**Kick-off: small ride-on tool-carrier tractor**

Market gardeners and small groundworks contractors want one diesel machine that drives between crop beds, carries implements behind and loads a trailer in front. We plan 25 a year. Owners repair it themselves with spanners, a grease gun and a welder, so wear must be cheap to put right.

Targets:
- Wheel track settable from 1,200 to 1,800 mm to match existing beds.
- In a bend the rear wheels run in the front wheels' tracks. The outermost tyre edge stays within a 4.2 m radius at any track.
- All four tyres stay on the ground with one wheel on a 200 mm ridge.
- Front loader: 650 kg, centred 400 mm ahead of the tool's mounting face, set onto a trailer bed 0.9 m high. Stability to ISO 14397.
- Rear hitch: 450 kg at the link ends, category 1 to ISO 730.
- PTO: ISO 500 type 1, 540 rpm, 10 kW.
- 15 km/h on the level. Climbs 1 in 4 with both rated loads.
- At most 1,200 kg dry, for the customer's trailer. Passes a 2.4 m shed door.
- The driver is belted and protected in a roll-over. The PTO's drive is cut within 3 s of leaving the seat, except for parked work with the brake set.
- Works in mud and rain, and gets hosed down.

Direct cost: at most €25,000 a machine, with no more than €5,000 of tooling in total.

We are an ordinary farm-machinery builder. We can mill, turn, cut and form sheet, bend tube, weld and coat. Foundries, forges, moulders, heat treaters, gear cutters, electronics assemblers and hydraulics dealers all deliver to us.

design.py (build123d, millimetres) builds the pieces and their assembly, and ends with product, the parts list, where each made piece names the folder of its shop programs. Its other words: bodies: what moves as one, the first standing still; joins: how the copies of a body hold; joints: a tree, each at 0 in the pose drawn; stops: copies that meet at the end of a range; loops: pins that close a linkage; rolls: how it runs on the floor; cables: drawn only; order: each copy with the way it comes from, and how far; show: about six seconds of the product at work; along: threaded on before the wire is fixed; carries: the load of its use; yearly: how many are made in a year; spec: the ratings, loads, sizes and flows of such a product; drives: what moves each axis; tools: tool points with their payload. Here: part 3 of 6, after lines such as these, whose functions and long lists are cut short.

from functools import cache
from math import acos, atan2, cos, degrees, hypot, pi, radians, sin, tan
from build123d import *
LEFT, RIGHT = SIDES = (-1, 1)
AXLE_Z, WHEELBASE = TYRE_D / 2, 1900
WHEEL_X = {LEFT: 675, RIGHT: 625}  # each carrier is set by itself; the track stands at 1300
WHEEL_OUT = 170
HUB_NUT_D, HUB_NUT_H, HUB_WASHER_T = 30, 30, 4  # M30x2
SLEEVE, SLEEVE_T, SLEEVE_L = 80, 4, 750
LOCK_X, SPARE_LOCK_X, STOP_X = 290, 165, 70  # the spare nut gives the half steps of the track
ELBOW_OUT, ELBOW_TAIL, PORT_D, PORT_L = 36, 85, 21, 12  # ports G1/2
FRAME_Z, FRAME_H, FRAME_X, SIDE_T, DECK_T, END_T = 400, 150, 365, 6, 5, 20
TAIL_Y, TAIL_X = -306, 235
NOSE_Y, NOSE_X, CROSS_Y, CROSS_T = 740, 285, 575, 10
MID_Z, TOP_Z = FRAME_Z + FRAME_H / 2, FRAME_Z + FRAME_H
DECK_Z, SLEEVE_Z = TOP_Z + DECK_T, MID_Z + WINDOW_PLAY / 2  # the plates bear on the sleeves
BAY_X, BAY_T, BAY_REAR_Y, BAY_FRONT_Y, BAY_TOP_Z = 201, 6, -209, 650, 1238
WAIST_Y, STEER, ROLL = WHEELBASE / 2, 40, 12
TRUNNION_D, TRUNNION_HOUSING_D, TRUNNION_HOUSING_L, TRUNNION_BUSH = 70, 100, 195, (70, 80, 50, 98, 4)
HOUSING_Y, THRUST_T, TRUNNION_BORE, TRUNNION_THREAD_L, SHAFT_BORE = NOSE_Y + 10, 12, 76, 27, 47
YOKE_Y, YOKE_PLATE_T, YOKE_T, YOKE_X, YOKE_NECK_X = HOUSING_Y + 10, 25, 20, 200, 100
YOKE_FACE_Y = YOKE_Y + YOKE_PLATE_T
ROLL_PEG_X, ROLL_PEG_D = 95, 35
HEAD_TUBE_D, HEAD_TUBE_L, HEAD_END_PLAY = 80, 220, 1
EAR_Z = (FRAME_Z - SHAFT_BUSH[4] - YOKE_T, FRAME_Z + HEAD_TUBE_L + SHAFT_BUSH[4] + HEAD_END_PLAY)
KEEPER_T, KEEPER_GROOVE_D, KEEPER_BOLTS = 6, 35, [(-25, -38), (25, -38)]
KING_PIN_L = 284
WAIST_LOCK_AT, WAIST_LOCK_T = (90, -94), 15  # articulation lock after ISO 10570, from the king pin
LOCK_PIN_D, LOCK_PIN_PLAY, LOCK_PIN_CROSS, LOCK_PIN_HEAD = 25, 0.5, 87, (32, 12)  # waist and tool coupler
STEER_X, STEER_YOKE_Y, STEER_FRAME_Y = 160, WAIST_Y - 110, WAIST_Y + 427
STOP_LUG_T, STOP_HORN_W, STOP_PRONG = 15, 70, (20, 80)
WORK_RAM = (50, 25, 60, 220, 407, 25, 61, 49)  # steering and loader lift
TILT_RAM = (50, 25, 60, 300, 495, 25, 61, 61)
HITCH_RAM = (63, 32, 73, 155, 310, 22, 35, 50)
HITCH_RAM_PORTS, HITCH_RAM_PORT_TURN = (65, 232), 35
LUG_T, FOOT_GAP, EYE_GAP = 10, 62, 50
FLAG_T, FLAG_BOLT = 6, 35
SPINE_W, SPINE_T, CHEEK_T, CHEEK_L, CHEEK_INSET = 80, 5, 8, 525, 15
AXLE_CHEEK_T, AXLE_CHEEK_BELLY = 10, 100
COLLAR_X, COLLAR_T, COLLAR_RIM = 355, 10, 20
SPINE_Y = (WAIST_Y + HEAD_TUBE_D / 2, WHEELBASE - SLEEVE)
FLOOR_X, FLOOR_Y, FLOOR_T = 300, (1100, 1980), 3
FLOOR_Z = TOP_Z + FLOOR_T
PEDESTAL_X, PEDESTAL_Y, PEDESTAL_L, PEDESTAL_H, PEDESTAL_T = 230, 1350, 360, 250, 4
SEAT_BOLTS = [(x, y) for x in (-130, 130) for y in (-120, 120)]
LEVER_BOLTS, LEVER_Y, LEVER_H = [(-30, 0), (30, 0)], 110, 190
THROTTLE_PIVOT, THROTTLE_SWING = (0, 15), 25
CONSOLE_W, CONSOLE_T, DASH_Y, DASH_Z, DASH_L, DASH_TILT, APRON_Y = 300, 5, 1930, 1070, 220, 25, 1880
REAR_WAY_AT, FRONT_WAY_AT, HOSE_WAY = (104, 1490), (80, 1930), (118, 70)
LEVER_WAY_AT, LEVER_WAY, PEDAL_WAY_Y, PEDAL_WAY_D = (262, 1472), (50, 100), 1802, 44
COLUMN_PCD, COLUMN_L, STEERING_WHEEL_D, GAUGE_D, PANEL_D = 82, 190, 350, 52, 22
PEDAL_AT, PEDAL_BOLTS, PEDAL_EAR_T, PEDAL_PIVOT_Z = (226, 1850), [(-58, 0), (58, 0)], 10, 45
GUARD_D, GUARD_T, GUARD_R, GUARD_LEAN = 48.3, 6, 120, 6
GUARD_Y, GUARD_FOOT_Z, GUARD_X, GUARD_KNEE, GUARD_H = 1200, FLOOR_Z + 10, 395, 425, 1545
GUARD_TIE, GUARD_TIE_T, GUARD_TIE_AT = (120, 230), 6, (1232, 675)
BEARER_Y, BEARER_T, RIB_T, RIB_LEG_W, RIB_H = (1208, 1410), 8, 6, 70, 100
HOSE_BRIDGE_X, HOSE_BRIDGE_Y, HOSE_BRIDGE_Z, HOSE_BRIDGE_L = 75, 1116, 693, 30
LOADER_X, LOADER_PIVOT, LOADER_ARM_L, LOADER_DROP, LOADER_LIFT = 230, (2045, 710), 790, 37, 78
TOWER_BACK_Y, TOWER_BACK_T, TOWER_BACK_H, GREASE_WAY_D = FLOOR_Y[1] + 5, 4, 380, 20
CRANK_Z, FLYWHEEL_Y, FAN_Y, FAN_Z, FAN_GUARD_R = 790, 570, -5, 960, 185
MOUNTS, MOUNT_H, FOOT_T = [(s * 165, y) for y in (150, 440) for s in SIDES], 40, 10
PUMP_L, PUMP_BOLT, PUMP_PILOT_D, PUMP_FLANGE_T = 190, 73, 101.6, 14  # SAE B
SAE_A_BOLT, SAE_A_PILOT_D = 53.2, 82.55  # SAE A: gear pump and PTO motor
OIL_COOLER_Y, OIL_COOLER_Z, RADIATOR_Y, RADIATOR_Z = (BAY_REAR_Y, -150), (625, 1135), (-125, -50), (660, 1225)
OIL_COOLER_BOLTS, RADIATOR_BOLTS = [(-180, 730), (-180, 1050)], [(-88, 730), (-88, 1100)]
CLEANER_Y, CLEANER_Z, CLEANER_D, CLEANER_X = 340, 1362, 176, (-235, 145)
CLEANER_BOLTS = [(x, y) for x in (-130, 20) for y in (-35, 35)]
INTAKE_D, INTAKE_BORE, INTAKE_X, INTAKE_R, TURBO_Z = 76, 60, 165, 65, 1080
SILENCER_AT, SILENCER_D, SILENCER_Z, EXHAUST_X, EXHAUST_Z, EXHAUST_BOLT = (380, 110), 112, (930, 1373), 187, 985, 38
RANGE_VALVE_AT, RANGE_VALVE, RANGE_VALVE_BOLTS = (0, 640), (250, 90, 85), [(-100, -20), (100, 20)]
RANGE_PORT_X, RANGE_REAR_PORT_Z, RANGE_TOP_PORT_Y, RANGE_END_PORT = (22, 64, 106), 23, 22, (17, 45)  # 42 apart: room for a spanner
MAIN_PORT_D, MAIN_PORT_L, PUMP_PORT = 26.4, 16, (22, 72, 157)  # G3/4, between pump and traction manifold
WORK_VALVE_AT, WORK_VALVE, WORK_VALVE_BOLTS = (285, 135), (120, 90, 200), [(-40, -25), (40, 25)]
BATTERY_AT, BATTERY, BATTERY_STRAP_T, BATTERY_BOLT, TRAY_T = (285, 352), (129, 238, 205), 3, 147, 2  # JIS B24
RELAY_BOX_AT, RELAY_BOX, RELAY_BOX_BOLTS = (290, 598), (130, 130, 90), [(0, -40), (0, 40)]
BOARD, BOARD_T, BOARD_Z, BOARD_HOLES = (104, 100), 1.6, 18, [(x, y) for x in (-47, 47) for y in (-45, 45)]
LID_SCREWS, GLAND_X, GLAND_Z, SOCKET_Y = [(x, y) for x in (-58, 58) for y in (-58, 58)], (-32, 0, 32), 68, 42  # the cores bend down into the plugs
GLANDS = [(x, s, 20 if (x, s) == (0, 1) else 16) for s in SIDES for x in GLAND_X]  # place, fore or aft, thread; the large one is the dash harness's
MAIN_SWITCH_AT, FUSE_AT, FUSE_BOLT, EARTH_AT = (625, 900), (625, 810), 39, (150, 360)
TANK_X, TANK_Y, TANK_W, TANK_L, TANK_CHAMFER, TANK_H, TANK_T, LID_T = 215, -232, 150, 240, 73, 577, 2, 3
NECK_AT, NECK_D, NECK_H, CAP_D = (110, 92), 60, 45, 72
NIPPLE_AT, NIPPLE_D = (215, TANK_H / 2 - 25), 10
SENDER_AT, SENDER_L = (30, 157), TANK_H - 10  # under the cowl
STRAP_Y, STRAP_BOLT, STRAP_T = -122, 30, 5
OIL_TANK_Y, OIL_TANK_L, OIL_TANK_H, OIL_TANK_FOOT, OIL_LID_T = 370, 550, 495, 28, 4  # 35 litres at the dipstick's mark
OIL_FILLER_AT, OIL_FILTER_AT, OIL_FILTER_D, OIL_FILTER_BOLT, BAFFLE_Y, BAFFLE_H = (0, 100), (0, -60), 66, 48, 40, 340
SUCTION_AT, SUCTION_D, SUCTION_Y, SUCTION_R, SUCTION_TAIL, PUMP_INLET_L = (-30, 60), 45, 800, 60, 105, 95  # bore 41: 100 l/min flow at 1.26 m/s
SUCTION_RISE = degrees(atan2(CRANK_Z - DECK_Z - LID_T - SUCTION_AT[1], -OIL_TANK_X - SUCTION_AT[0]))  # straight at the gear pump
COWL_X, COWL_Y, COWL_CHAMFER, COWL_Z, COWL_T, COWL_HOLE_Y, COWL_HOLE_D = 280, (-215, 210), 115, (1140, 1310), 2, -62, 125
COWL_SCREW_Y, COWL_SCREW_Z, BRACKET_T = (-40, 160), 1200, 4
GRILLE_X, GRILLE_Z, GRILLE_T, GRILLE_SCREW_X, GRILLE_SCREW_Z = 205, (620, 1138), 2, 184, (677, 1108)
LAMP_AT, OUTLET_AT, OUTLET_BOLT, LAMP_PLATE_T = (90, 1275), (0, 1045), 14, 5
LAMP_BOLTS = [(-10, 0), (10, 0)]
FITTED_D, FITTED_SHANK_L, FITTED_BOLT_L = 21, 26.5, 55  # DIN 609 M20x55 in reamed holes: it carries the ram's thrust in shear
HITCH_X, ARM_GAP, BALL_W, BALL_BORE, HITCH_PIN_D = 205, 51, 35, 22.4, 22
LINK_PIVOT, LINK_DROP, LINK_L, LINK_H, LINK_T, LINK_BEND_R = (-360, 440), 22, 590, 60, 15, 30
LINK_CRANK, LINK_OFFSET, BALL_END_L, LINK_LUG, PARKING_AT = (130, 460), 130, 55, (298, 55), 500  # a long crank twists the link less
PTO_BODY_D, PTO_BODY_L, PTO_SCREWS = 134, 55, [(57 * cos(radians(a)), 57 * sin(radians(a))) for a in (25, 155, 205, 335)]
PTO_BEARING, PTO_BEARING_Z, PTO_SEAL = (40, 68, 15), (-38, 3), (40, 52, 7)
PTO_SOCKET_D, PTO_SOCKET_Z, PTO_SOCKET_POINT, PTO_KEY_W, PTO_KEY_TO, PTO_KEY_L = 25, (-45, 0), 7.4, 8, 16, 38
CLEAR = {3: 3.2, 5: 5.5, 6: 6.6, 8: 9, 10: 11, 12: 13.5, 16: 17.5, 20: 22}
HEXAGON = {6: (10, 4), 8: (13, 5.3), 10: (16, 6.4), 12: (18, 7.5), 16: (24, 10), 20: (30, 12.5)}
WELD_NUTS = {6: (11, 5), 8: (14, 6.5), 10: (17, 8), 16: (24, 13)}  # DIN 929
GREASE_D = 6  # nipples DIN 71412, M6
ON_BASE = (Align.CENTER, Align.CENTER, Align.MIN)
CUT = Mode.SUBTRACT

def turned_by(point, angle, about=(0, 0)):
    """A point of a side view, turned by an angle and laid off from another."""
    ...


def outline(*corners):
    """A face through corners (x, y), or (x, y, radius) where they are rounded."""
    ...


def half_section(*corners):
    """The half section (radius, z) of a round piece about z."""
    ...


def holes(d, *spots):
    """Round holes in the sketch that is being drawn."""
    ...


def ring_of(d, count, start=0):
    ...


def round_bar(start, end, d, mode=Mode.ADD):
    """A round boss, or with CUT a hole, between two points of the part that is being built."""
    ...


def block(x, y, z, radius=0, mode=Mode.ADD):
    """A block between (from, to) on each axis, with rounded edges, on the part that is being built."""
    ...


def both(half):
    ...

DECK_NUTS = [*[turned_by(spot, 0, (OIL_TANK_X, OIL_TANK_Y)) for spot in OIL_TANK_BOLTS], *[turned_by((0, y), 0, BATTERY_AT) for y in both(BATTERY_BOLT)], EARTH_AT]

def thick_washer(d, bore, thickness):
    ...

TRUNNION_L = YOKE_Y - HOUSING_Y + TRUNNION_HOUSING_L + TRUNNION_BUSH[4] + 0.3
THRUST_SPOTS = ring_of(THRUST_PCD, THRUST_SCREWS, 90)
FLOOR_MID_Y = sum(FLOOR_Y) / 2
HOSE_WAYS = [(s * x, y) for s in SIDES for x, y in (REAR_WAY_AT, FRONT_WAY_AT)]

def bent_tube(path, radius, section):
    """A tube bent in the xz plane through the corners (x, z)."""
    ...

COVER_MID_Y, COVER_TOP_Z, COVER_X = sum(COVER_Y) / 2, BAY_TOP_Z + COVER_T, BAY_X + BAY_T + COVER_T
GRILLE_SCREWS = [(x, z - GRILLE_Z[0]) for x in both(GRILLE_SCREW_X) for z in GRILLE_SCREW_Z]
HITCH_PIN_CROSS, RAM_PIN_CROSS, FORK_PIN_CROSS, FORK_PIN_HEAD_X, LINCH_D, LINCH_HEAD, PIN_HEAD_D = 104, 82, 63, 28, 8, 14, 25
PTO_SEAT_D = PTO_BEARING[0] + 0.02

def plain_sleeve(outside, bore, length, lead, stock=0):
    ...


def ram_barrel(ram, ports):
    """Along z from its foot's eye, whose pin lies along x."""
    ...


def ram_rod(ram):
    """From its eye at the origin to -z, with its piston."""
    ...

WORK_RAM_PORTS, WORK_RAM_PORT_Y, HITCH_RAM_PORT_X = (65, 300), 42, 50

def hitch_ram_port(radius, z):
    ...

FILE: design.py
@cache
def make_hitch_ram_barrel():
    with BuildPart() as barrel:
        add(ram_barrel(HITCH_RAM, [(hitch_ram_port(HITCH_RAM[0] / 2 + 1, z), hitch_ram_port(HITCH_RAM_PORT_X, z)) for z in HITCH_RAM_PORTS]))
        for z in HITCH_RAM_PORTS:
            round_bar(hitch_ram_port(HITCH_RAM_PORT_X, z), hitch_ram_port(HITCH_RAM_PORT_X - PORT_L - 2, z), PORT_D, CUT)
    return barrel.part


@cache
def make_hitch_ram_rod():
    return ram_rod(HITCH_RAM)


@cache
def make_ball_end():
    """Forged weld-on end about its ball; the shank points to +x."""
    with BuildPart() as end:
        Cylinder(35, 24)
        fillet(end.edges().filter_by(GeomType.CIRCLE), 6)
        with BuildSketch():
            Polygon((15, -26), (BALL_END_L, -LINK_H / 2), (BALL_END_L, LINK_H / 2), (15, 26), align=None)
        extrude(amount=9, both=True)
        Sphere(22, mode=CUT)
    return end.part


@cache
def make_hitch_ball():
    with BuildPart() as ball:
        Sphere(22)
        Box(50, 50, BALL_W, mode=Mode.INTERSECT)
        Hole(BALL_BORE / 2)
    return ball.part


def linchpin_clip(ring_angle):
    """Its pin runs along x through the origin, up to the head at LINCH_HEAD; the sprung ring lies toward -z."""
    with BuildPart() as linchpin:
        round_bar((-26, 0, 0), (16, 0, 0), LINCH_D)
        block((LINCH_HEAD, 25), both(6), both(4), 1.5)
        with Locations(Pos(19, 0, 0) * Rot(0, -ring_angle, 0) * Pos(-20, 0, 0)):
            Torus(20, 1.7)
    return linchpin.part


@cache
def make_linchpin():
    """The ring has snapped over the end of the pin that it holds."""
    return linchpin_clip(62)


@cache
def make_implement_linchpin():
    """The ring bears on the side of the link."""
    return linchpin_clip(84)


def two_bolt_flange(bolt, d, ear_d, hole_d):
    """An SAE flange with its bolts on the y axis."""
    with BuildSketch() as flange:
        Circle(d / 2)
        SlotCenterToCenter(2 * bolt, ear_d, rotation=90)
        holes(hole_d, *[(0, y) for y in both(bolt)])
    return flange.sketch


PTO_MOTOR_L, PTO_PORT_Z = 140, -112


@cache
def make_pto_motor():
    with BuildPart() as motor:
        extrude(two_bolt_flange(SAE_A_BOLT, 96, 26, CLEAR[12]), amount=-PUMP_FLANGE_T)
        revolve(half_section((0, -PTO_MOTOR_L), (38, -PTO_MOTOR_L), (43, 5 - PTO_MOTOR_L), (43, 0), (SAE_A_PILOT_D / 2, 0), (SAE_A_PILOT_D / 2, 6), (0, 6)), Axis.Z)
        block(both(34), (10, 45), (PTO_PORT_Z - 20, PTO_PORT_Z + 20), 3)
        round_bar((0, 0, -30), (0, 0, 6), PTO_SOCKET_D + 0.1, CUT)
        round_bar((0, 0, -30), (0, 0, -15), 36, CUT)
    return motor.part


@cache
def make_pto_motor_shaft():
    end = PTO_BODY_L + PTO_SOCKET_Z[1] - 5
    with BuildPart() as shaft:
        round_bar((0, 0, -20), (0, 0, end), PTO_SOCKET_D - 0.03)
        round_bar((0, 0, -29.9), (0, 0, -15.1), 35.9)
        block((0, PTO_KEY_TO - 0.4), both(PTO_KEY_W / 2 - 0.01), (PTO_BODY_L + PTO_SOCKET_Z[0] + 2, end - 6))
    return shaft.part


@cache
def make_bearing_outer():
    return plain_sleeve(PTO_BEARING[1], 54.1, PTO_BEARING[2], 0.5)


@cache
def make_bearing_inner():
    return plain_sleeve(54, PTO_BEARING[0], PTO_BEARING[2], 0.5)


@cache
def make_shaft_seal():
    return plain_sleeve(PTO_SEAL[1] + 0.04, PTO_SEAT_D, PTO_SEAL[2], 0.5)


ENGINE_BOLTS = [(x, 0) for x in both(PUMP_BOLT)]

@cache
def make_engine():
    """On the product's axes, with the crankshaft on the y axis"""
    fan, turbo, exhaust, foot = FAN_Z - CRANK_Z, TURBO_Z - CRANK_Z, EXHAUST_Z - CRANK_Z, DECK_Z + MOUNT_H - CRANK_Z
    with BuildPart() as engine:
        block(both(125), (60, 490), (-100, 60), 15)  # crankcase
        block(both(95), (70, 480), (40, 250), 10)  # cylinders
        block(both(105), (66, 484), (240, 320), 8)  # head
        block(both(70), (80, 470), (300, 385), 22)  # rocker cover
        round_bar((0, 150, 380), (0, 150, 405), 45)  # oil filler
        block(both(100), (100, 460), (-185, -90), 22)  # sump
        block((-150, 110), (35, 70), (-80, 130), 14)  # gear case
        round_bar((0, 5, 0), (0, 40, 0), 130)  # crank pulley
        round_bar((0, FAN_Y + 5, fan), (0, 75, fan), 95)  # water pump and pulley
        round_bar((0, FAN_Y - 25, fan), (0, 5, fan), 20)
        guard = Plane((0, FAN_Y + 9, fan), z_dir=(0, -1, 0))  # finger guard, open toward the radiator
        with BuildSketch(guard):
            for r in range(FAN_GUARD_R, 50, -12):
                Circle(r)
                Circle(r - 3, mode=CUT)
            for angle in (0, 60, 120):
                Rectangle(2 * FAN_GUARD_R - 2, 8, rotation=angle)
        extrude(amount=2)
        with BuildSketch(guard):
            Circle(FAN_GUARD_R)
            Circle(FAN_GUARD_R - 2, mode=CUT)
        extrude(amount=FAN_Y + 9 - RADIATOR_Y[1] - 12)  # leaves room for the engine to move on its mounts
        round_bar((-90, 30, 360), (-90, 110, 360), 30)  # thermostat
        block((-112, -60), (75, 125), (300, 382), 8)
        round_bar((-140, 10, 215), (-140, 170, 215), 105)  # alternator
        block((-140, -80), (60, 90), (190, 240))
        block((-165, -85), (200, 330), (50, 170), 10)  # injection pump with the fuel solenoid
        round_bar((-135, 330, 130), (-135, 385, 130), 40)
        block((-160, -95), (190, 450), (255, 310), 18)  # intake manifold
        block((-130, -90), (400, 460), (140, 190), 3)  # glow timer with its fuse
        round_bar((-150, 330, -30), (-150, 500, -30), 84)  # starter
        round_bar((110, 260, 0), (190, 260, 0), 80)  # oil filter
        block((90, 150), (85, 450), (exhaust - 25, exhaust + 45), 18)  # exhaust manifold
        round_bar((140, CLEANER_Y - 110, turbo - 15), (140, CLEANER_Y + 45, turbo - 15), 44)  # turbocharger
        round_bar((140, CLEANER_Y - 125, turbo - 25), (140, CLEANER_Y - 70, turbo - 25), 100)
        round_bar((100, CLEANER_Y, turbo), (INTAKE_X - 2, CLEANER_Y, turbo), 115)
        round_bar((100, CLEANER_Y, turbo), (INTAKE_X + 28, CLEANER_Y, turbo), INTAKE_BORE)
        block((140, EXHAUST_X), (SILENCER_AT[1] - 52, SILENCER_AT[1] + 52), (exhaust - 28, exhaust + 28), 4)
        round_bar((0, 485, 0), (0, FLYWHEEL_Y - 20, 0), 340)  # flywheel housing with the pump's coupling
        round_bar((0, 485, 0), (0, FLYWHEEL_Y, 0), 200)
        round_bar((0, FLYWHEEL_Y - 12, 0), (0, FLYWHEEL_Y, 0), PUMP_PILOT_D + 0.05, CUT)
        for x, y in MOUNTS:
            s = x / abs(x)
            block(sorted((s * 112, s * 192)), (y - 30, y + 30), (foot, foot + FOOT_T))
            block(sorted((s * 112, s * 124)), (y - 30, y + 30), (foot, -70))
            round_bar((x, y, foot), (x, y, foot + FOOT_T), CLEAR[10], CUT)
        for x, z in ENGINE_BOLTS:
            round_bar((x, FLYWHEEL_Y, z), (x, FLYWHEEL_Y - 25, z), 12, CUT)
        for y in both(EXHAUST_BOLT):
            round_bar((EXHAUST_X, SILENCER_AT[1] + y, exhaust), (EXHAUST_X - 20, SILENCER_AT[1] + y, exhaust), 8, CUT)
    return engine.part


@cache
def make_fan():
    with BuildPart() as fan:
        Cylinder(55, 32, align=ON_BASE)
        with Locations((0, 0, 16)), PolarLocations(112, 7):
            Box(126, 62, 3, rotation=(24, 0, 0))
        round_bar((0, 0, 0), (0, 0, 25.1), 20.1, CUT)
    return fan.part


@cache
def make_engine_mount():
    with BuildPart() as mount:
        revolve(half_section((0, -20), (5, -20), (5, 0), (25, 0), (25, 3), (22, MOUNT_H / 2), (25, MOUNT_H - 3), (25, MOUNT_H), (5, MOUNT_H), (5, MOUNT_H + 25), (0, MOUNT_H + 25)), Axis.Z)
    return mount.part


PUMP_PORTS = [(x, *PUMP_PORT[1:]) for x in both(PUMP_PORT[0])]


@cache
def make_drive_pump():
    """From its flange at z = 0 to +z, with the gear pump's pad at its far end."""
    with BuildPart() as pump:
        extrude(Rot(0, 0, 90) * two_bolt_flange(PUMP_BOLT, 120, 32, CLEAR[12]), amount=PUMP_FLANGE_T)
        round_bar((0, 0, -9), (0, 0, 60), PUMP_PILOT_D)
        block(both(56), both(68), (35, 135), 14)
        block(both(72), both(72), (125, PUMP_L), 8)  # port block with relief valves
        round_bar((-55, 85, 85), (55, 85, 85), 56)  # swash servo
        round_bar((0, 0, PUMP_L - 8), (0, 0, PUMP_L), SAE_A_PILOT_D + 0.05, CUT)
        for y in both(SAE_A_BOLT):
            round_bar((0, y, PUMP_L), (0, y, PUMP_L - 22), 10, CUT)
        for x, y, z in PUMP_PORTS:
            round_bar((x, y, z), (x, y - MAIN_PORT_L - 2, z), MAIN_PORT_D, CUT)
    return pump.part


@cache
def make_gear_pump():
    with BuildPart() as pump:
        extrude(two_bolt_flange(SAE_A_BOLT, 96, 24, CLEAR[10]), amount=PUMP_FLANGE_T)
        round_bar((0, 0, -6), (0, 0, 20), SAE_A_PILOT_D)
        for z in (PUMP_FLANGE_T, 66):
            block(both(48), both(38), (z - 2, z + 48), 12)
        block(both(44), both(34), (20, 118), 10)
        inlet_z = SUCTION_Y - FLYWHEEL_Y - PUMP_L
        round_bar((0, 0, inlet_z), (*turned_by((PUMP_INLET_L, 0), -SUCTION_RISE), inlet_z), SUCTION_D)
    return pump.part


def cooler(depth, height, bolts, core_z):
    """A core of flat tubes between two side frames, open to the air over core_z; x across, y forward from its rear face, z up from its foot."""
    with BuildPart() as core:
        block(both(BAY_X), (0, depth), (0, height), 3)
        for y in (0, depth - 4):
            block(both(BAY_X - 36), (y, y + 4), (22, height - 12), mode=CUT)
        with BuildSketch(Plane.XZ):
            with Locations(*[(0, z) for z in range(*core_z, 12)]):
                Rectangle(2 * (BAY_X - 40), 6)  # the fins between the tubes are left out
        extrude(amount=-depth, mode=CUT)
        for s in SIDES:
            for y, z in bolts:
                round_bar((s * BAY_X, y, z), (s * (BAY_X - 15), y, z), 8, CUT)
    return core.part


@cache
def make_oil_cooler():
    (rear, front), (low, high) = OIL_COOLER_Y, OIL_COOLER_Z
    with BuildPart() as oil:
        add(cooler(front - rear, high - low, [(y - rear, z - low) for y, z in OIL_COOLER_BOLTS], (36, high - low - 16)))
        for x, z in GRILLE_SCREWS:
            round_bar((x, 0, z + GRILLE_Z[0] - low), (x, 16, z + GRILLE_Z[0] - low), 8, CUT)
        for x in both(140):
            round_bar((x, front - rear - 2, 14), (x, front - rear + 18, 14), 24)
    return oil.part


RADIATOR_PORTS = [(-90, CRANK_Z + 360), (145, RADIATOR_Z[0] + 35)]


@cache
def make_radiator():
    (rear, front), (low, high) = RADIATOR_Y, RADIATOR_Z
    with BuildPart() as water:
        add(cooler(front - rear, high - low, [(y - rear, z - low) for y, z in RADIATOR_BOLTS], (60, high - low - 95)))
        round_bar((0, 45, high - low - 2), (0, 45, high - low + 20), 40)
        round_bar((0, 45, high - low + 20), (0, 45, high - low + 32), 60)  # cap
        for x, z in RADIATOR_PORTS:
            round_bar((x, front - rear - 6, z - low), (x, front - rear + 15, z - low), 30)
    return water.part


@cache
def make_air_cleaner():
    """Along x, on two bands."""
    r, (left, right), foot = CLEANER_D / 2, CLEANER_X, COVER_TOP_Z - CLEANER_Z
    with BuildPart() as cleaner:
        revolve(outline((left, 0), (left, r + 4, 14), (left + 44, r + 4), (left + 44, r), (right - 10, r), (right + 5, r - 14), (right + 5, 45), (INTAKE_X - 2, 45),
                        (INTAKE_X - 2, INTAKE_BORE / 2), (INTAKE_X + 28, INTAKE_BORE / 2), (INTAKE_X + 28, 0)), Axis.X)
        for x in (-170, -95, -70, -45):
            round_bar((x, 0, 0), (x + 5, 0, 0), CLEANER_D + 5)  # ribs
        for x in sorted({x for x, _ in CLEANER_BOLTS}):
            round_bar((x - 18, 0, 0), (x + 18, 0, 0), CLEANER_D + 8)
            block((x - 18, x + 18), both(50), (foot, -70))
        round_bar((90, 0, 0), (90, 0, r + 55), 64)  # inlet with its rain hat
        round_bar((90, 0, r + 55), (90, 0, r + 85), 125)
        for x, y in CLEANER_BOLTS:
            round_bar((x, y, foot), (x, y, foot + 18), 8, CUT)
    return cleaner.part


@cache
def make_intake_hose():
    reach, drop = 22 + INTAKE_R, CLEANER_Z - TURBO_Z
    with BuildPart() as hose:
        with BuildLine(Plane.XZ) as line:
            FilletPolyline((0, 0), (reach + 6, 0), (reach + 6, -drop), (0, -drop), radius=INTAKE_R)
        with BuildSketch(Plane.YZ):
            Circle(INTAKE_D / 2)
            Circle(INTAKE_BORE / 2, mode=CUT)
        sweep(path=line.wire())
    return hose.part


@cache
def make_hose_clip():
    with BuildPart() as clip:
        Cylinder(INTAKE_D / 2 + 1, 12)
        block(both(12), (INTAKE_D / 2, INTAKE_D / 2 + 10), both(6), 2)
        Hole(INTAKE_D / 2)
    return clip.part


TAIL_PIPE_D, TAIL_PIPE_L = 40, 45


@cache
def make_silencer():
    """Upright, from its inlet's height."""
    r, low, high, flange = SILENCER_D / 2, SILENCER_Z[0] - EXHAUST_Z, SILENCER_Z[1] - EXHAUST_Z, EXHAUST_X - SILENCER_AT[0]
    with BuildPart() as silencer:
        revolve(half_section((0, low), (r, low, 6), (r, high, 4), (TAIL_PIPE_D / 2, high), (TAIL_PIPE_D / 2, high + TAIL_PIPE_L), (TAIL_PIPE_D / 2 - 2, high + TAIL_PIPE_L),
                             (TAIL_PIPE_D / 2 - 2, high - 20), (0, high - 20)), Axis.Z)
        round_bar((flange, 0, 0), (0, 0, 0), TAIL_PIPE_D)
        extrude(Plane.YZ.offset(flange) * Rot(0, 0, 90) * two_bolt_flange(EXHAUST_BOLT, 56, 24, CLEAR[8]), amount=8)
    return silencer.part


@cache
def make_rain_cap():
    with BuildPart() as cap:
        Cylinder(TAIL_PIPE_D / 2 + 2, 36, align=ON_BASE)
        round_bar((0, 0, 36), (0, 0, 38), 58)
        block((-62, -20), both(4), (8, 40), 2)  # counterweight
        block((20, 40), both(6), (2, 18), 2)  # clamp
        round_bar((0, 0, 0), (0, 0, 36), TAIL_PIPE_D, CUT)
    return cap.part


RANGE_COILS, WORK_COILS = [(-100, -20), (100, -20)], [(38, -22), (38, 22), (-4, 22), (-4, -22)]
# The traction manifold's ports: place, way out, thread, its length
RANGE_PORTS = [port for s in SIDES for port in (
    *[((s * x, -RANGE_VALVE[1] / 2, RANGE_REAR_PORT_Z), (0, -1, 0), PORT_D, PORT_L) for x in RANGE_PORT_X],
    *[((s * x, RANGE_TOP_PORT_Y, RANGE_VALVE[2]), (0, 0, 1), PORT_D, PORT_L) for x in RANGE_PORT_X],
    ((s * RANGE_VALVE[0] / 2, *RANGE_END_PORT), (s, 0, 0), MAIN_PORT_D, MAIN_PORT_L))]


def manifold(size, bolts, coils):
    """A valve block on z = 0, with solenoid cartridges on top."""
    with BuildPart() as valve:
        Box(*size, align=ON_BASE)
        chamfer(valve.edges().filter_by(Axis.Z), 3)
        for x, y in coils:
            round_bar((x, y, size[2]), (x, y, size[2] + 50), 36)
            round_bar((x, y, size[2]), (x, y, size[2] + 60), 18)
        for x, y in bolts:
            round_bar((x, y, 0), (x, y, 18), 8, CUT)
    return valve.part


@cache
def make_range_valve():
    with BuildPart() as valve:
        add(manifold(RANGE_VALVE, RANGE_VALVE_BOLTS, RANGE_COILS))
        for at, way, d, length in RANGE_PORTS:
            round_bar(at, Vector(at) - Vector(way) * (length + 2), d, CUT)
    return valve.part


@cache
def make_work_valve():
    return manifold(WORK_VALVE, WORK_VALVE_BOLTS, WORK_COILS)


@cache
def make_return_filter():
    with BuildPart() as element:
        extrude(Rot(0, 0, 90) * two_bolt_flange(OIL_FILTER_BOLT, 84, 22, CLEAR[6]), amount=8)
        revolve(half_section((0, -150), (OIL_FILTER_D / 2, -150, 8), (OIL_FILTER_D / 2, 8), (37, 8), (37, 44, 8), (0, 44)), Axis.Z)
        round_bar((0, 0, 25), (0, -50, 25), 28)
        round_bar((0, 0, 25), (35, 35, 25), 20)  # for the drive pump's case drain
    return element.part


@cache
def make_filler_neck():
    with BuildPart() as neck:
        Cylinder(NECK_D / 2, NECK_H, align=ON_BASE)
        Hole(NECK_D / 2 - 4)
    return neck.part


CAP_THREAD_L = 16


@cache
def make_filler_cap():
    """Seats on the neck at z = 0."""
    with BuildPart() as cap:
        revolve(half_section((0, 0), (NECK_D / 2, 0), (NECK_D / 2, -CAP_THREAD_L), (CAP_D / 2, -CAP_THREAD_L, 2), (CAP_D / 2, 5, 5), (0, 8)), Axis.Z)
    return cap.part


@cache
def make_dipstick_cap():
    with BuildPart() as cap:
        add(make_filler_cap())
        block(both(4), both(1), (-170, 1))
    return cap.part


@cache
def make_fuel_sender():
    """A float tube; its hexagon seals on z = 0."""
    with BuildPart() as sender:
        add(hexagon(*HEXAGON[16]))
        revolve(half_section((0, -SENDER_L), (6.5, -SENDER_L), (6.5, -14), (8, -14), (8, 20), (0, 20)), Axis.Z)
    return sender.part


def hose_nipple(d, length, plugged=False):
    """A weld-in tail: its collar lies on z = 0."""
    with BuildPart() as nipple:
        round_bar((0, 0, -TANK_T), (0, 0, length), d)
        round_bar((0, 0, 0), (0, 0, 4), d + 8)
        round_bar((0, 0, -TANK_T), (0, 0, length - 4 * plugged), d - 4, CUT)
    return nipple.part


@cache
def make_fuel_nipple():
    return hose_nipple(NIPPLE_D, 25)


@cache
def make_suction_nipple():
    """An elbow; its tail points along x."""
    reach = SUCTION_Y - OIL_TANK_Y - OIL_TANK_L / 2
    with BuildSketch() as ring:
        Circle(SUCTION_D / 2)
        Circle(SUCTION_D / 2 - 2, mode=CUT)
    with BuildPart() as elbow:
        add(hose_nipple(SUCTION_D, 10))
        add(bent_tube([(0, 10), (0, reach), (SUCTION_TAIL, reach)], SUCTION_R, ring.sketch))
    return elbow.part


@cache
def make_drain_boss():
    return hose_nipple(SUCTION_D, 12, plugged=True)


BATTERY_POSTS = [(40, -95), (40, 95)]


@cache
def make_battery():
    with BuildPart() as battery:
        Box(*BATTERY, align=ON_BASE)
        fillet(battery.edges().filter_by(Axis.Z), 6)
        for x, y in BATTERY_POSTS:
            round_bar((x, y, BATTERY[2]), (x, y, BATTERY[2] + 20), 18)
    return battery.part


@cache
def make_relay_box():
    width, length, height = RELAY_BOX
    with BuildPart() as box:
        with BuildSketch():
            RectangleRounded(width, length, 6)
        extrude(amount=height)
        block(both(width / 2 - 4), both(length / 2 - 4), (3, height), mode=CUT)
        for spots, d, top, screw in ((LID_SCREWS, 12, height, 4), (BOARD_HOLES, 7, BOARD_Z, 3)):
            for x, y in spots:
                round_bar((x, y, 2), (x, y, top), d)
                round_bar((x, y, top), (x, y, top - 10), screw, CUT)
        for x, y in RELAY_BOX_BOLTS:
            round_bar((x, y, 2), (x, y, 10), 14)
            round_bar((x, y, 0), (x, y, 8.5), 6, CUT)
        for x, s, d in GLANDS:
            round_bar((x, 0, GLAND_Z), (x, s * length, GLAND_Z), d, CUT)
    return box.part


@cache
def make_relay_box_lid():
    with BuildPart() as lid:
        with BuildSketch():
            RectangleRounded(*RELAY_BOX[:2], 6)
            holes(4.5, *LID_SCREWS)
        extrude(amount=4)
    return lid.part


@cache
def make_cable_gland(d):
    """For a cable 8 thinner than its thread."""
    r = d / 2
    with BuildPart() as gland:
        with BuildSketch():
            RegularPolygon(r + 1.5, 6, major_radius=False)
        extrude(amount=3.5)
        revolve(half_section((0, -8), (r, -8), (r, 3.5), (r - 0.4, 3.5), (r - 0.4, 5.5), (r + 2.6, 5.5), (r + 2.6, 20), (r - 0.4, 25), (0, 25)), Axis.Z)
        Hole(r - 4)
    return gland.part


def panel_unit(d, depth, *head):
    """A threaded barrel behind the panel, whose face is z = 0, and a round head (radius, z) in front of it."""
    with BuildPart() as unit:
        revolve(half_section((0, -depth), (d / 2, -depth), (d / 2, 0), *head), Axis.Z)
    return unit.part


@cache
def make_key_switch():
    with BuildPart() as switch:
        add(panel_unit(PANEL_D, 40, (16, 0), (16, 5), (10, 9), (0, 9)))
        block(both(12), both(2.5), (8, 36), 2)
    return switch.part


@cache
def make_selector_switch():
    with BuildPart() as switch:
        add(panel_unit(PANEL_D, 40, (15, 0), (15, 8), (12, 10), (0, 10)))
        block(both(4), both(13), (8, 26), 2)
    return switch.part


@cache
def make_stop_button():
    return panel_unit(PANEL_D, 40, (15, 0), (15, 12), (9, 12), (9, 20), (20, 20), (20, 31, 7), (0, 33))


@cache
def make_instrument():
    return panel_unit(GAUGE_D, 50, (31, 0), (31, 7, 3), (25, 7), (25, 4), (0, 4))


COUPLING_L = 62


@cache
def make_quick_coupling():
    return panel_unit(PANEL_D, 30, (15, 0), (15, 16), (13, 16), (13, 24), (17, 24), (17, COUPLING_L, 2), (10, COUPLING_L), (10, COUPLING_L - 22), (0, COUPLING_L - 22))


PLUG_PATH = [(0, 0, -22), (0, 0, 70), (66, -42, 112)]


@cache
def make_coupling_plug():
    """Plug with a swept elbow and crimped tail; it leaves the coupling at z = 0."""
    start, corner, end = (Vector(p) for p in PLUG_PATH)
    with BuildPart() as plug:
        with BuildLine() as line:
            FilletPolyline(start, corner, end - (end - corner).normalized() * 2, radius=25)
        with BuildSketch(Plane.XY.offset(start.Z)):
            Circle(8)
        sweep(path=line.wire())
        round_bar(start, (0, 0, 4), 20)
        with BuildSketch(Plane.XY.offset(4)):
            RegularPolygon(27 / 2, 6, major_radius=False)
        extrude(amount=20)
        round_bar((0, 0, 24), (0, 0, 46), 23)
        round_bar(end - (end - corner).normalized() * 48, end, 21)
    return plug.part


def ring_nut(d, across, height):
    with BuildPart() as nut:
        with BuildSketch():
            RegularPolygon(across / 2, 6, major_radius=False)
            holes(d, (0, 0))
        extrude(amount=height)
    return nut.part


@cache
def make_panel_nut():
    return ring_nut(PANEL_D, 27, 6)


@cache
def make_instrument_nut():
    return ring_nut(GAUGE_D, 60, 8)


@cache
def make_weld_nut(d):
    return ring_nut(d, *WELD_NUTS[d])


GREASE_THREAD_L = 5.5


@cache
def make_grease_nipple():
    with BuildPart() as nipple:
        with BuildSketch():
            RegularPolygon(7 / 2, 6, major_radius=False)
        extrude(amount=3)
        revolve(half_section((0, -GREASE_THREAD_L), (GREASE_D / 2, -GREASE_THREAD_L), (GREASE_D / 2, 3), (2.4, 5), (3.25, 7.5), (2, 10), (0, 10)), Axis.Z)
    return nipple.part


def grommet(width, length):
    """Lines a hose way in the floor, whose top is z = 0."""
    with BuildPart() as liner:
        for more, height in ((3, 2), (0, -2 * FLOOR_T)):
            with BuildSketch():
                RectangleRounded(width + 2 * more, length + 2 * more, 8 + more)
                RectangleRounded(width - 4, length - 4, 6, mode=CUT)
            extrude(amount=height)
    return liner.part


@cache
def make_hose_grommet():
    return grommet(*HOSE_WAY)


@cache
def make_lever_grommet():
    return grommet(*LEVER_WAY)


FUSE_EAR_T, FUSE_L = 6, 60


@cache
def make_feed_fuse():
    """Its back lies on z = 0, with a terminal at each end."""
    with BuildPart() as holder:
        with BuildSketch():
            SlotCenterToCenter(2 * FUSE_BOLT, 16, rotation=90)
            holes(CLEAR[6], *[(0, y) for y in both(FUSE_BOLT)])
        extrude(amount=FUSE_EAR_T)
        block(both(13), both(FUSE_L / 2), (0, 26), 2)
    return holder.part


@cache
def make_work_lamp():
    """Its back lies on z = 0."""
    with BuildPart() as lamp:
        block(both(55), both(42), (14, 62), 12)
        block(both(20), both(14), (0, 16))
        with GridLocations(16, 0, 6, 1):
            Box(3, 60, 14, align=ON_BASE)  # cooling fins
        block(both(46), both(33), (60, 62), mode=CUT)
        for x, y in LAMP_BOLTS:
            round_bar((x, y, 0), (x, y, 16), 6, CUT)
    return lamp.part


def outlet_block(s):
    """Its back lies on z = 0; its hose comes from below, from -y, and its quick coupling looks inboard, along s times x."""
    with BuildPart() as outlet:
        block(both(27), (-25, 46), (0, 50), 3)
        round_bar((0, 18, 28), (s * 48, 18, 28), 27)
        round_bar((s * 48, 18, 28), (s * 86, 18, 28), 34)
        round_bar((s * 64, 18, 28), (s * 86, 18, 28), 20, CUT)
        round_bar((0, -25, 28), (0, -25 + PORT_L + 2, 28), PORT_D, CUT)
        for y in both(OUTLET_BOLT):
            round_bar((-s * 14, y, 0), (-s * 14, y, 12), 6, CUT)
    return outlet.part


@cache
def make_outlet_block():
    return outlet_block(LEFT)


@cache
def make_return_block():
    """On the right leg"""
    return outlet_block(RIGHT)


@cache
def make_outlet_fitting():
    with BuildPart() as fitting:
        revolve(half_section((0, -PORT_L), (PORT_D / 2, -PORT_L), (PORT_D / 2, 0), (16, 0), (16, 25), (24, 25), (24, 55, 3), (17, 55), (17, 110), (11, 125), (9, 190), (0, 190)), Axis.Z)
    return fitting.part


@cache
def make_seat():
    """Suspension seat with belt and seat switch, its armrests folded up"""
    with BuildPart() as seat:
        block(both(165), both(155), (0, 75), 8)
        block(both(235), (-150, 290), (65, 165), 40)
        with Locations(Pos(0, -110, 130) * Rot(6, 0, 0)):
            block(both(235), both(45), (0, 500), 40)
            for s in SIDES:
                block(sorted((s * 185, s * 245)), (-10, 95), (60, 400), 26)  # bolsters
                block(sorted((s * 265, s * 330)), (-10, 35), (150, 480), 18)  # armrests
            round_bar((-300, 10, 180), (300, 10, 180), 28)
        for x, y in SEAT_BOLTS:
            round_bar((x, y, 0), (x, y, 18), 8, CUT)
    return seat.part


COLUMN_BOLTS = ring_of(COLUMN_PCD, 4, 45)


STEERING_PORT_Y, STEERING_PORT_Z = -65, (-95, -135)


@cache
def make_steering_unit():
    with BuildPart() as unit:
        block(both(42), both(42), (-75, 0), 4)
        round_bar((0, 0, -150), (0, 0, -70), 80)
        block(both(80), (STEERING_PORT_Y, -20), (-155, -72), 3)  # port block
        for x, y in COLUMN_BOLTS:
            round_bar((x, y, 0), (x, y, -20), 10, CUT)
        round_bar((0, 0, 0), (0, 0, -20), 20.2, CUT)
    return unit.part


@cache
def make_steering_column():
    with BuildPart() as column:
        with BuildSketch():
            RectangleRounded(84, 84, 12)
            holes(CLEAR[10], *COLUMN_BOLTS)
        extrude(amount=6)
        Cylinder(20, COLUMN_L, align=ON_BASE)
        Hole(20.1 / 2)
    return column.part


@cache
def make_steering_wheel():
    """With its shaft; the hub rests on the column at z = 0."""
    r = STEERING_WHEEL_D / 2 - 14
    with BuildPart() as wheel:
        revolve(half_section((0, -COLUMN_L - 20), (10, -COLUMN_L - 20), (10, 0.1), (26, 0.1), (42, 42, 8), (0, 46)), Axis.Z)
        with BuildSketch(Plane.XZ):
            with Locations((r, 55)):
                Circle(14)
        revolve(axis=Axis.Z)
        for angle in (30, 150, 270):
            with Locations(Rot(0, 0, angle) * Pos(15, 0, 26) * Rot(0, -11, 0)):
                Box(r - 14, 26, 8, align=(Align.MIN, Align.CENTER, Align.CENTER))
    return wheel.part


@cache
def make_pedal_valve():
    with BuildPart() as valve:
        block(both(35), (-72, 60), (0, 18), 3)
        block(both(67), both(20), (0, PEDAL_EAR_T))
        block(both(20), both(18), (10, PEDAL_PIVOT_Z + 10), 6)
        round_bar((-30, 0, PEDAL_PIVOT_Z), (30, 0, PEDAL_PIVOT_Z), 12)
        for x, y in PEDAL_BOLTS:
            round_bar((x, y, 0), (x, y, PEDAL_EAR_T), CLEAR[8], CUT)
    return valve.part


@cache
def make_treadle():
    """About its pivot: toe down is forward, heel down is reverse."""
    with BuildPart() as treadle:
        block(both(42), both(115), (20, 28), 3)
        with Locations((0, 0, 28)), GridLocations(0, 28, 1, 8):
            Box(70, 8, 4)
        for s in SIDES:
            block(sorted((s * 20.2, s * 28)), both(14), (-12, 22))
        round_bar((-30, 0, 0), (30, 0, 0), 12.1, CUT)
    return treadle.part


@cache
def make_loader_valve():
    """Its back lies on z = 0, and its lever stands along +y."""
    with BuildPart() as valve:
        block(both(50), (-30, 55), (0, 85), 4)
        round_bar((0, 55, 55), (0, 105, 55), 50)
        round_bar((0, 100, 55), (0, 290, 55), 12)
        block(both(18), (280, 375), (37, 73), 14)
        for x, y in LEVER_BOLTS:
            round_bar((x, y, 0), (x, y, 18), 8, CUT)
    return valve.part


@cache
def make_throttle_housing():
    """Its back lies on z = 0; friction discs inside hold the lever"""
    with BuildPart() as housing:
        block(both(45), (-30, 45), (0, 30), 4)
        round_bar((*THROTTLE_PIVOT, 20), (*THROTTLE_PIVOT, 40), 12)
        round_bar((*THROTTLE_PIVOT, 36.2), (*THROTTLE_PIVOT, 44), 24)
        for x, y in LEVER_BOLTS:
            round_bar((x, y, 0), (x, y, 18), 8, CUT)
    return housing.part


@cache
def make_throttle_lever():
    """About its pivot; it stands along +y."""
    with BuildPart() as lever:
        with BuildSketch(Plane.XY.offset(30.1)):
            Circle(24)
            Rectangle(18, 190, align=(Align.CENTER, Align.MIN))
            holes(12.1, (0, 0))
        extrude(amount=6)
        block(both(15), (170, 240), (20, 46), 10)
    return lever.part


# ---------------------------------------------------------------- standard fasteners

def shank(d, length):
    return half_section((0, -length), (d / 2 - 0.6, -length), (d / 2, 0.6 - length), (d / 2, 0), (0, 0))


def hexagon(across, height):
    """A chamfered hexagon on z = 0."""
    corner, land = across / 2 / cos(radians(30)) + 0.01, 0.062 * across
    with BuildPart() as head:
        with BuildSketch():
            RegularPolygon(across / 2, 6, major_radius=False)
        extrude(amount=height)
        revolve(half_section((0, 0), (across / 2 - 0.05, 0), (corner, land), (corner, height - land), (across / 2 - 0.05, height), (0, height)), Axis.Z, mode=Mode.INTERSECT)
    return head.part


@cache
def make_hex_bolt(d, length):
    with BuildPart() as bolt:
        add(hexagon(*HEXAGON[d]))
        revolve(shank(d, length), Axis.Z)
    return bolt.part


@cache
def make_cap_screw(d, length):
    head, key = {5: (8.5, 4), 8: (13, 6), 10: (16, 8), 12: (18, 10)}[d]
    with BuildPart() as screw:
        revolve(half_section((0, 0), (head / 2, 0), (head / 2, 0.9 * d), (head / 2 - 0.1 * d, d), (0, d)), Axis.Z)
        revolve(shank(d, length), Axis.Z)
        with BuildSketch(Plane.XY.offset(d)):
            RegularPolygon(key / 2, 6, major_radius=False)
        extrude(amount=-0.55 * d, mode=CUT)
    return screw.part


@cache
def make_pan_screw(d, length):
    head, height = {3: (5.6, 2.4), 4: (8, 3.1)}[d]
    with BuildPart() as screw:
        revolve(half_section((0, 0), (head / 2, 0), (head / 2, height, 0.5 * height), (0, height)), Axis.Z)
        revolve(shank(d, length), Axis.Z)
        for x, y in ((0.45 * d, 0.3), (0.3, 0.45 * d)):
            block(both(x), both(y), (height / 2, height), mode=CUT)
    return screw.part


@cache
def make_lock_nut(d):
    across, height, top = {10: (16, 8.4, 11.4), 12: (18, 10.8, 14.4), 20: (30, 18, 24), HUB_NUT_D: (46, 22, HUB_NUT_H)}[d]
    with BuildPart() as nut:
        add(hexagon(across, height))
        revolve(half_section((0, height), (0.47 * across, height), (0.4 * across, top), (0, top)), Axis.Z)
        Hole(d / 2)
    return nut.part


@cache
def make_thin_nut(d):
    with BuildPart() as nut:
        add(hexagon(HEXAGON[d][0], d / 2))
        Hole(d / 2)
    return nut.part


@cache
def make_washer():
    return thick_washer(30, 17, 3)


@cache
def make_hub_washer():
    return thick_washer(56, HUB_NUT_D + 1, HUB_WASHER_T)


@cache
def make_fitted_bolt():
    with BuildPart() as bolt:
        add(hexagon(*HEXAGON[20]))
        revolve(shank(20, FITTED_BOLT_L), Axis.Z)
        round_bar((0, 0, 0), (0, 0, -FITTED_SHANK_L), FITTED_D)
    return bolt.part


# ---------------------------------------------------------------- where each copy stands, in the order of assembly

UP, DOWN, FORE, AFT = (0, 0, 1), (0, 0, -1), (0, 1, 0), (0, -1, 0)
REAR, FRONT = "rear frame", "front frame"
HAND = {LEFT: "left", RIGHT: "right"}
PLACES, BODIES, JOINS, ORDER = {}, {REAR: []}, [], []


def aim(at, z, x=None):
    """Stands a piece at a point, with its z axis and, if it matters, its x axis along the given ways."""
    return Plane(at, x_dir=x, z_dir=z).location


def on_x(x, y, z):
    """For what is drawn as (y, z)."""
    return aim((x, y, z), (1, 0, 0), FORE)


def on_y(x, y, z):
    """For what is drawn as (x, z); its thickness runs rearward."""
    return aim((x, y, z), AFT, (1, 0, 0))


def beside(s, x, thickness, y, z):
    """A plate drawn as (y, z) on side s, with its inner face x from the middle."""
    return on_x(s * x - thickness * (s < 0), y, z)


def out(s):
    return s, 0, 0


def heading(start, end):
    """The way from one point of a side view to another."""
    return Vector(0, end[0] - start[0], end[1] - start[1]).normalized()


def way_of(place, local=UP):
    return [round(v, 5) for v in (place * Pos(local)).position - place.position]


def name_copy(body, piece, place):
    PLACES.setdefault(piece, []).append(place)
    BODIES.setdefault(body, []).append(f"{piece}-{len(PLACES[piece])}")
    return BODIES[body][-1]


def fit(steps, body, piece, places, travel, way=None, **joins):
    """Puts copies of a piece on a body, each from `way`, along its own z or by a list of moves, and joins each to the copies named."""
    names = []
    for place in places if isinstance(places, list) else [places]:
        names.append(name_copy(body, piece, place))
        move = {"path": travel} if isinstance(travel, list) else {"from": way or way_of(place), "travel": travel}
        steps.append({"put": names[-1:], **move})
        JOINS.extend([names[-1], other, kind] for kind, others in joins.items() for other in others)
    return names


def fit_unit(steps, parts, travel, way):
    """Puts the parts (body, piece, place) of one bought unit in together."""
    names = [name_copy(*part) for part in parts]
    steps.append({"put": names, "from": way, "travel": travel})
    return names


def fit_group(steps, name, own_steps, travel, way):
    """Puts in what has been built aside."""
    ORDER.append({"group": name, "steps": own_steps})
    steps.append({"put": [f"@{name}"], "from": way, "travel": travel})


def fit_flag_pin(body, piece, at, way, flag_way):
    """A pin with its flag welded on goes in against `way`, and is bolted."""
    place, steps = aim(at, way, flag_way), []
    pin = fit(steps, body, piece, place, 20)
    fit(steps, body, "Pin flag", place, 20, weld=pin)
    fit_group(ORDER, f"{pin[0]} with its flag", steps, FOOT_GAP + 3 * LUG_T, way)
    fit(ORDER, body, "Bolt M8x16", place * Pos(FLAG_BOLT, 0, FLAG_T), 20)


def fit_hitch_pin(body, piece, place, cross_at, driven_into=(), steps=ORDER, further=(), **joins):
    """A headed pin, and the linchpin in its cross hole; that may have further moves to make."""
    pin = fit(steps, body, piece, place, cross_at + 20, press=driven_into, **joins)
    fit(steps, body, "Linchpin", place * Pos(0, 0, -cross_at), [way_of(place, (50, 0, 0)), *further], clamp=pin)  # its sprung ring snaps over the pin


def fit_nipple(steps, body, place, radius, z=0):
    """A grease nipple in the grease way of the round piece that stands at that place."""
    fit(steps, body, "Grease nipple", place * aim((radius, 0, z), (1, 0, 0)), 40)


RAMS, RAM_SIZES = {}, {"Work ram": WORK_RAM, "Tilt ram": TILT_RAM, "Hitch ram": HITCH_RAM}


def fit_ram(name, kind, on, pushes, foot, eye, pin_way, travel, way):
    """A ram between two pins; its barrel and its rod are bodies of their own."""
    along = (Vector(eye) - Vector(foot)).normalized()
    parts = [(f"{name} barrel", f"{kind} barrel", aim(foot, along, pin_way)), (f"{name} rod", f"{kind} rod", aim(eye, along, pin_way))]
    RAMS[name] = {"sizes": RAM_SIZES[kind], "on": on, "pushes": pushes, "foot": foot, "eye": eye, "pin": pin_way, "place": parts[0][2], "copies": fit_unit(ORDER, parts, travel, way)}
    return parts[0][2]


def fit_sleeves(steps, body, y):
    places = [aim((0, y + s * SLEEVE / 2, SLEEVE_Z), out(s), (0, s, 0)) for s in SIDES]
    return [fit(steps, body, "Track sleeve", place, SLEEVE_L + 10)[0] for place in places]


def fit_weld_nuts(steps, body, y, sleeves):
    for s, sleeve in zip(SIDES, sleeves):
        seats = [aim((s * x, y + s * SLEEVE / 2, SLEEVE_Z - SLEEVE / 2), DOWN) for x in (LOCK_X, SPARE_LOCK_X)]
        fit(steps, body, "Weld nut M16", [*seats, aim((s * STOP_X, y + s * SLEEVE, SLEEVE_Z), (0, s, 0))], 15, weld=[sleeve])


def welded(first, second):
    JOINS.extend([a, b, "weld"] for a in first for b in second)


# Screws without a lock nut are set with thread-locking compound

# 1. Rear frame: MAG welded, then powder coated
steps = []
deck = fit(steps, REAR, "Deck", Pos(0, 0, TOP_Z), 50)
fit(steps, REAR, "Weld nut M8", [aim((x, y, TOP_Z), DOWN) for x, y in DECK_NUTS], 15, weld=deck)
tail = fit(steps, REAR, "Tail plate", on_y(0, TAIL_Y + END_T, MID_Z), 50, DOWN, weld=deck)

nose = fit(steps, REAR, "Nose plate", on_y(0, NOSE_Y, MID_Z), 50, DOWN, weld=deck)
cross = fit(steps, REAR, "Cross plate", on_y(0, CROSS_Y, MID_Z), 50, DOWN, weld=deck)
sides = fit(steps, REAR, "Frame side", [Pos(0, 0, MID_Z) * Rot(0, 90 - 90 * s, 0) for s in SIDES], 160, DOWN, weld=deck + cross + tail + nose)
for s, side in zip(SIDES, sides):
    fit(steps, REAR, "Weld nut M10", [aim((s * (FRAME_X - SIDE_T), STRAP_Y, MID_Z + z), out(-s)) for z in both(STRAP_BOLT)], 15, weld=[side])
stringers = fit(steps, REAR, "Stringer", [beside(s, BAY_X, BAY_T, 0, MID_Z) for s in SIDES], 160, DOWN, weld=deck + tail + cross)
rear_sleeves = fit_sleeves(steps, REAR, 0)
welded(rear_sleeves, sides + stringers)
fit_weld_nuts(steps, REAR, 0, rear_sleeves)
HOUSING = aim((0, HOUSING_Y - TRUNNION_HOUSING_L, MID_Z), FORE, DOWN)
housing = fit(steps, REAR, "Trunnion housing", HOUSING, 210, weld=nose + cross)
fit(steps, REAR, "Roll peg", [aim((x, NOSE_Y - END_T, MID_Z), FORE) for x in both(ROLL_PEG_X)], 30, weld=nose)
for s in SIDES:
    bay = fit(steps, REAR, "Bay side", beside(s, BAY_X, BAY_T, 0, 0), 50, UP, weld=deck)
    for y in COWL_SCREW_Y:
        bracket = fit(steps, REAR, "Cowl bracket", aim((s * (BAY_X + BAY_T), y, COWL_SCREW_Z), (0, -s, 0), out(s)), 30, out(s), weld=bay)
        fit(steps, REAR, "Weld nut M6", aim((s * (COWL_X - COWL_T - BRACKET_T), y, COWL_SCREW_Z), out(-s)), 15, weld=bracket)
fit(steps, REAR, "Battery tray", Pos(*BATTERY_AT, DECK_Z) * Rot(0, 180, 0), 30, UP, weld=deck)
fit_group(ORDER, REAR, steps, 100, UP)
fit(ORDER, REAR, "Trunnion bush", [aim((0, HOUSING_Y, MID_Z), FORE), aim((0, HOUSING_Y - TRUNNION_HOUSING_L, MID_Z), AFT)], 60, press=housing)
fit_nipple(ORDER, REAR, HOUSING, TRUNNION_HOUSING_D / 2, TRUNNION_HOUSING_L / 2)

# 2. Yoke on its trunnion; the ears and lugs are welded on mandrels through their holes
steps = []
yoke = fit(steps, "yoke", "Yoke plate", on_y(0, YOKE_FACE_Y, MID_Z), 50)
fit(steps, "yoke", "Trunnion", on_y(0, YOKE_Y, MID_Z), 40, weld=yoke)
ears = fit(steps, "yoke", "Yoke ear", [Pos(0, WAIST_Y, z) for z in EAR_Z], 50, FORE, weld=yoke)
fit(steps, "yoke", "Steering stop block", Pos(0, WAIST_Y, EAR_Z[0] + YOKE_T), 50, FORE, weld=yoke + ears[:1])
fit(steps, "yoke", "Yoke lug", [Pos(s * STEER_X, STEER_YOKE_Y, MID_Z + z) for s in SIDES for z in (-EYE_GAP / 2 - LUG_T, EYE_GAP / 2)], 50, FORE, weld=yoke)
fit_group(ORDER, "yoke", steps, TRUNNION_L + 20, FORE)
thrust = on_y(0, YOKE_Y - TRUNNION_L, MID_Z)
fit(ORDER, "yoke", "Thrust plate", thrust, 20)
fit(ORDER, "yoke", "Screw M12x35", [thrust * Pos(x, y, THRUST_T) for x, y in THRUST_SPOTS], 40)

# 3. Front frame, king pin and steering rams
steps = []
spine = fit(steps, FRONT, "Spine", on_y(0, SPINE_Y[1], MID_Z), 50, UP)
HEAD = aim((0, WAIST_Y, FRAME_Z), UP, AFT)
head = fit(steps, FRONT, "Head tube", HEAD, 50, AFT)
head_cheeks = [fit(steps, FRONT, "Head cheek", beside(s, SPINE_W / 2, CHEEK_T, WAIST_Y, FRAME_Z), 30, out(s), weld=spine + head)[0] for s in SIDES]
for s, cheek in zip(SIDES, head_cheeks):
    fit(steps, FRONT, "Anchor lug", [Pos(s * STEER_X, STEER_FRAME_Y, MID_Z + z) * Rot(0, 0, -90 * s) for z in (-FOOT_GAP / 2 - LUG_T, FOOT_GAP / 2)], 30, out(s), weld=[cheek])
fit(steps, FRONT, "Steering stop lug", Pos(0, WAIST_Y, FRAME_Z + CHEEK_INSET - STOP_LUG_T), 130, AFT, weld=head + head_cheeks)
fit(steps, FRONT, "Waist lock lug", aim((0, WAIST_Y, FRAME_Z + HEAD_TUBE_L - WAIST_LOCK_T), UP, (*WAIST_LOCK_AT, 0)), 30, weld=head)
cheeks = [fit(steps, FRONT, "Axle cheek", beside(s, SPINE_W / 2, AXLE_CHEEK_T, WHEELBASE, MID_Z), 30, out(s), weld=spine)[0] for s in SIDES]
front_sleeves = fit_sleeves(steps, FRONT, WHEELBASE)
welded(front_sleeves, cheeks)
towers = [fit(steps, FRONT, "Tower", beside(s, x, LUG_T, WHEELBASE, MID_Z), 200, out(s), weld=front_sleeves)[0]
          for x in (LOADER_X - FOOT_GAP / 2 - LUG_T, LOADER_X + FOOT_GAP / 2) for s in SIDES]
for k, s in enumerate(SIDES):
    fit(steps, FRONT, "Tower back", on_y(s * LOADER_X, TOWER_BACK_Y + TOWER_BACK_T, FLOOR_Z), 30, weld=towers[k::2])
for s in SIDES:
    fit(steps, FRONT, "Sleeve collar", beside(s, COLLAR_X, COLLAR_T, WHEELBASE, MID_Z), 30, out(s), weld=front_sleeves)
fit_weld_nuts(steps, FRONT, WHEELBASE, front_sleeves)
bearers = [fit(steps, FRONT, "Floor bearer", aim((0, y - BEARER_T * (s < 0), TOP_Z), (0, -s, 0), out(s)), 30, out(s), weld=[cheek])[0]
           for s, cheek in zip(SIDES, head_cheeks) for y in BEARER_Y]
floor_steps = []
floor = fit(floor_steps, FRONT, "Floor", Pos(0, FLOOR_MID_Y, FLOOR_Z), 100, weld=spine + towers + bearers)
fit(floor_steps, FRONT, "Weld nut M8", [aim((*turned_by(spot, 0, PEDAL_AT), TOP_Z), DOWN) for spot in PEDAL_BOLTS], 15, weld=floor)
fit_group(steps, "floor", floor_steps, 100, UP)
fit(steps, FRONT, "Hose bridge", Pos(0, HOSE_BRIDGE_Y, HOSE_BRIDGE_Z), 50, weld=floor)
ribs = fit(steps, FRONT, "Pedestal rib", [on_y(0, y, FLOOR_Z) for y in BEARER_Y], 50, UP, weld=floor)
PEDESTAL_TOP = Pos(0, PEDESTAL_Y, FLOOR_Z + PEDESTAL_H)
pedestal = fit(steps, FRONT, "Seat pedestal", PEDESTAL_TOP, PEDESTAL_H + 10, weld=floor + ribs)
ties = [fit(steps, FRONT, "Guard tie", beside(s, PEDESTAL_X, GUARD_TIE_T, *GUARD_TIE_AT), 30, out(s), weld=pedestal)[0] for s in SIDES]
fit(steps, FRONT, "Seat guard", Pos(0, GUARD_Y, GUARD_FOOT_Z) * Rot(-GUARD_LEAN, 0, 0), 100, AFT, weld=ties)
console = fit(steps, FRONT, "Console side", [beside(s, CONSOLE_W / 2 - CONSOLE_T, CONSOLE_T, DASH_Y, FLOOR_Z) for s in SIDES], 50, UP, weld=floor)
DASH = Pos(0, DASH_Y, DASH_Z) * Rot(DASH_TILT, 0, 0)
fit(steps, FRONT, "Dash", DASH, 50, UP, weld=floor + console)
fit(steps, FRONT, "Shaft bush", [aim((0, WAIST_Y, FRAME_Z), DOWN), Pos(0, WAIST_Y, FRAME_Z + HEAD_TUBE_L)], 40, press=head)
fit_nipple(steps, FRONT, HEAD, HEAD_TUBE_D / 2, HEAD_TUBE_L / 2)
fit(steps, FRONT, "Hose grommet", [Pos(x, y, FLOOR_Z) for x, y in HOSE_WAYS], 20, glue=floor)
fit(steps, FRONT, "Lever grommet", Pos(*LEVER_WAY_AT, FLOOR_Z), 20, glue=floor)
fit_group(ORDER, FRONT, steps, 150, FORE)
EAR_TOP = Pos(0, WAIST_Y, EAR_Z[1] + YOKE_T)
fit(ORDER, "yoke", "King pin", EAR_TOP, KING_PIN_L)
fit(ORDER, "yoke", "Keeper", EAR_TOP, 20, AFT)
fit(ORDER, "yoke", "Bolt M10x25", [EAR_TOP * Pos(x, y, KEEPER_T) for x, y in KEEPER_BOLTS], 30)
fit_hitch_pin("yoke", "Lock pin", EAR_TOP * Pos(-WAIST_LOCK_AT[0], WAIST_LOCK_AT[1]) * Rot(0, 0, 180), LOCK_PIN_CROSS, rests=ears[1:])  # parked: it hangs by its head
for s in SIDES:
    foot, eye = (s * STEER_X, STEER_FRAME_Y, MID_Z), (s * STEER_X, STEER_YOKE_Y, MID_Z)
    fit_ram(f"{HAND[s]} steering", "Work ram", FRONT, "yoke", foot, eye, (0, 0, -s), 200, out(s))
    fit_flag_pin(FRONT, "Foot pin", (*foot[:2], MID_Z - FOOT_GAP / 2 - LUG_T), DOWN, out(-s))
    fit_flag_pin("yoke", "Eye pin", (*eye[:2], MID_Z + EYE_GAP / 2 + LUG_T), UP, AFT)

# 4. Wheel carriers with their motors and hubs
CORNERS = {f"{end} {HAND[s]}": (body, s, y) for end, body, y in (("rear", REAR, 0), ("front", FRONT, WHEELBASE)) for s in SIDES}
CARRIERS = {corner: aim((s * (WHEEL_X[s] - WHEEL_OUT), y, AXLE_Z), out(s), (0, s, 0)) for corner, (_, s, y) in CORNERS.items()}
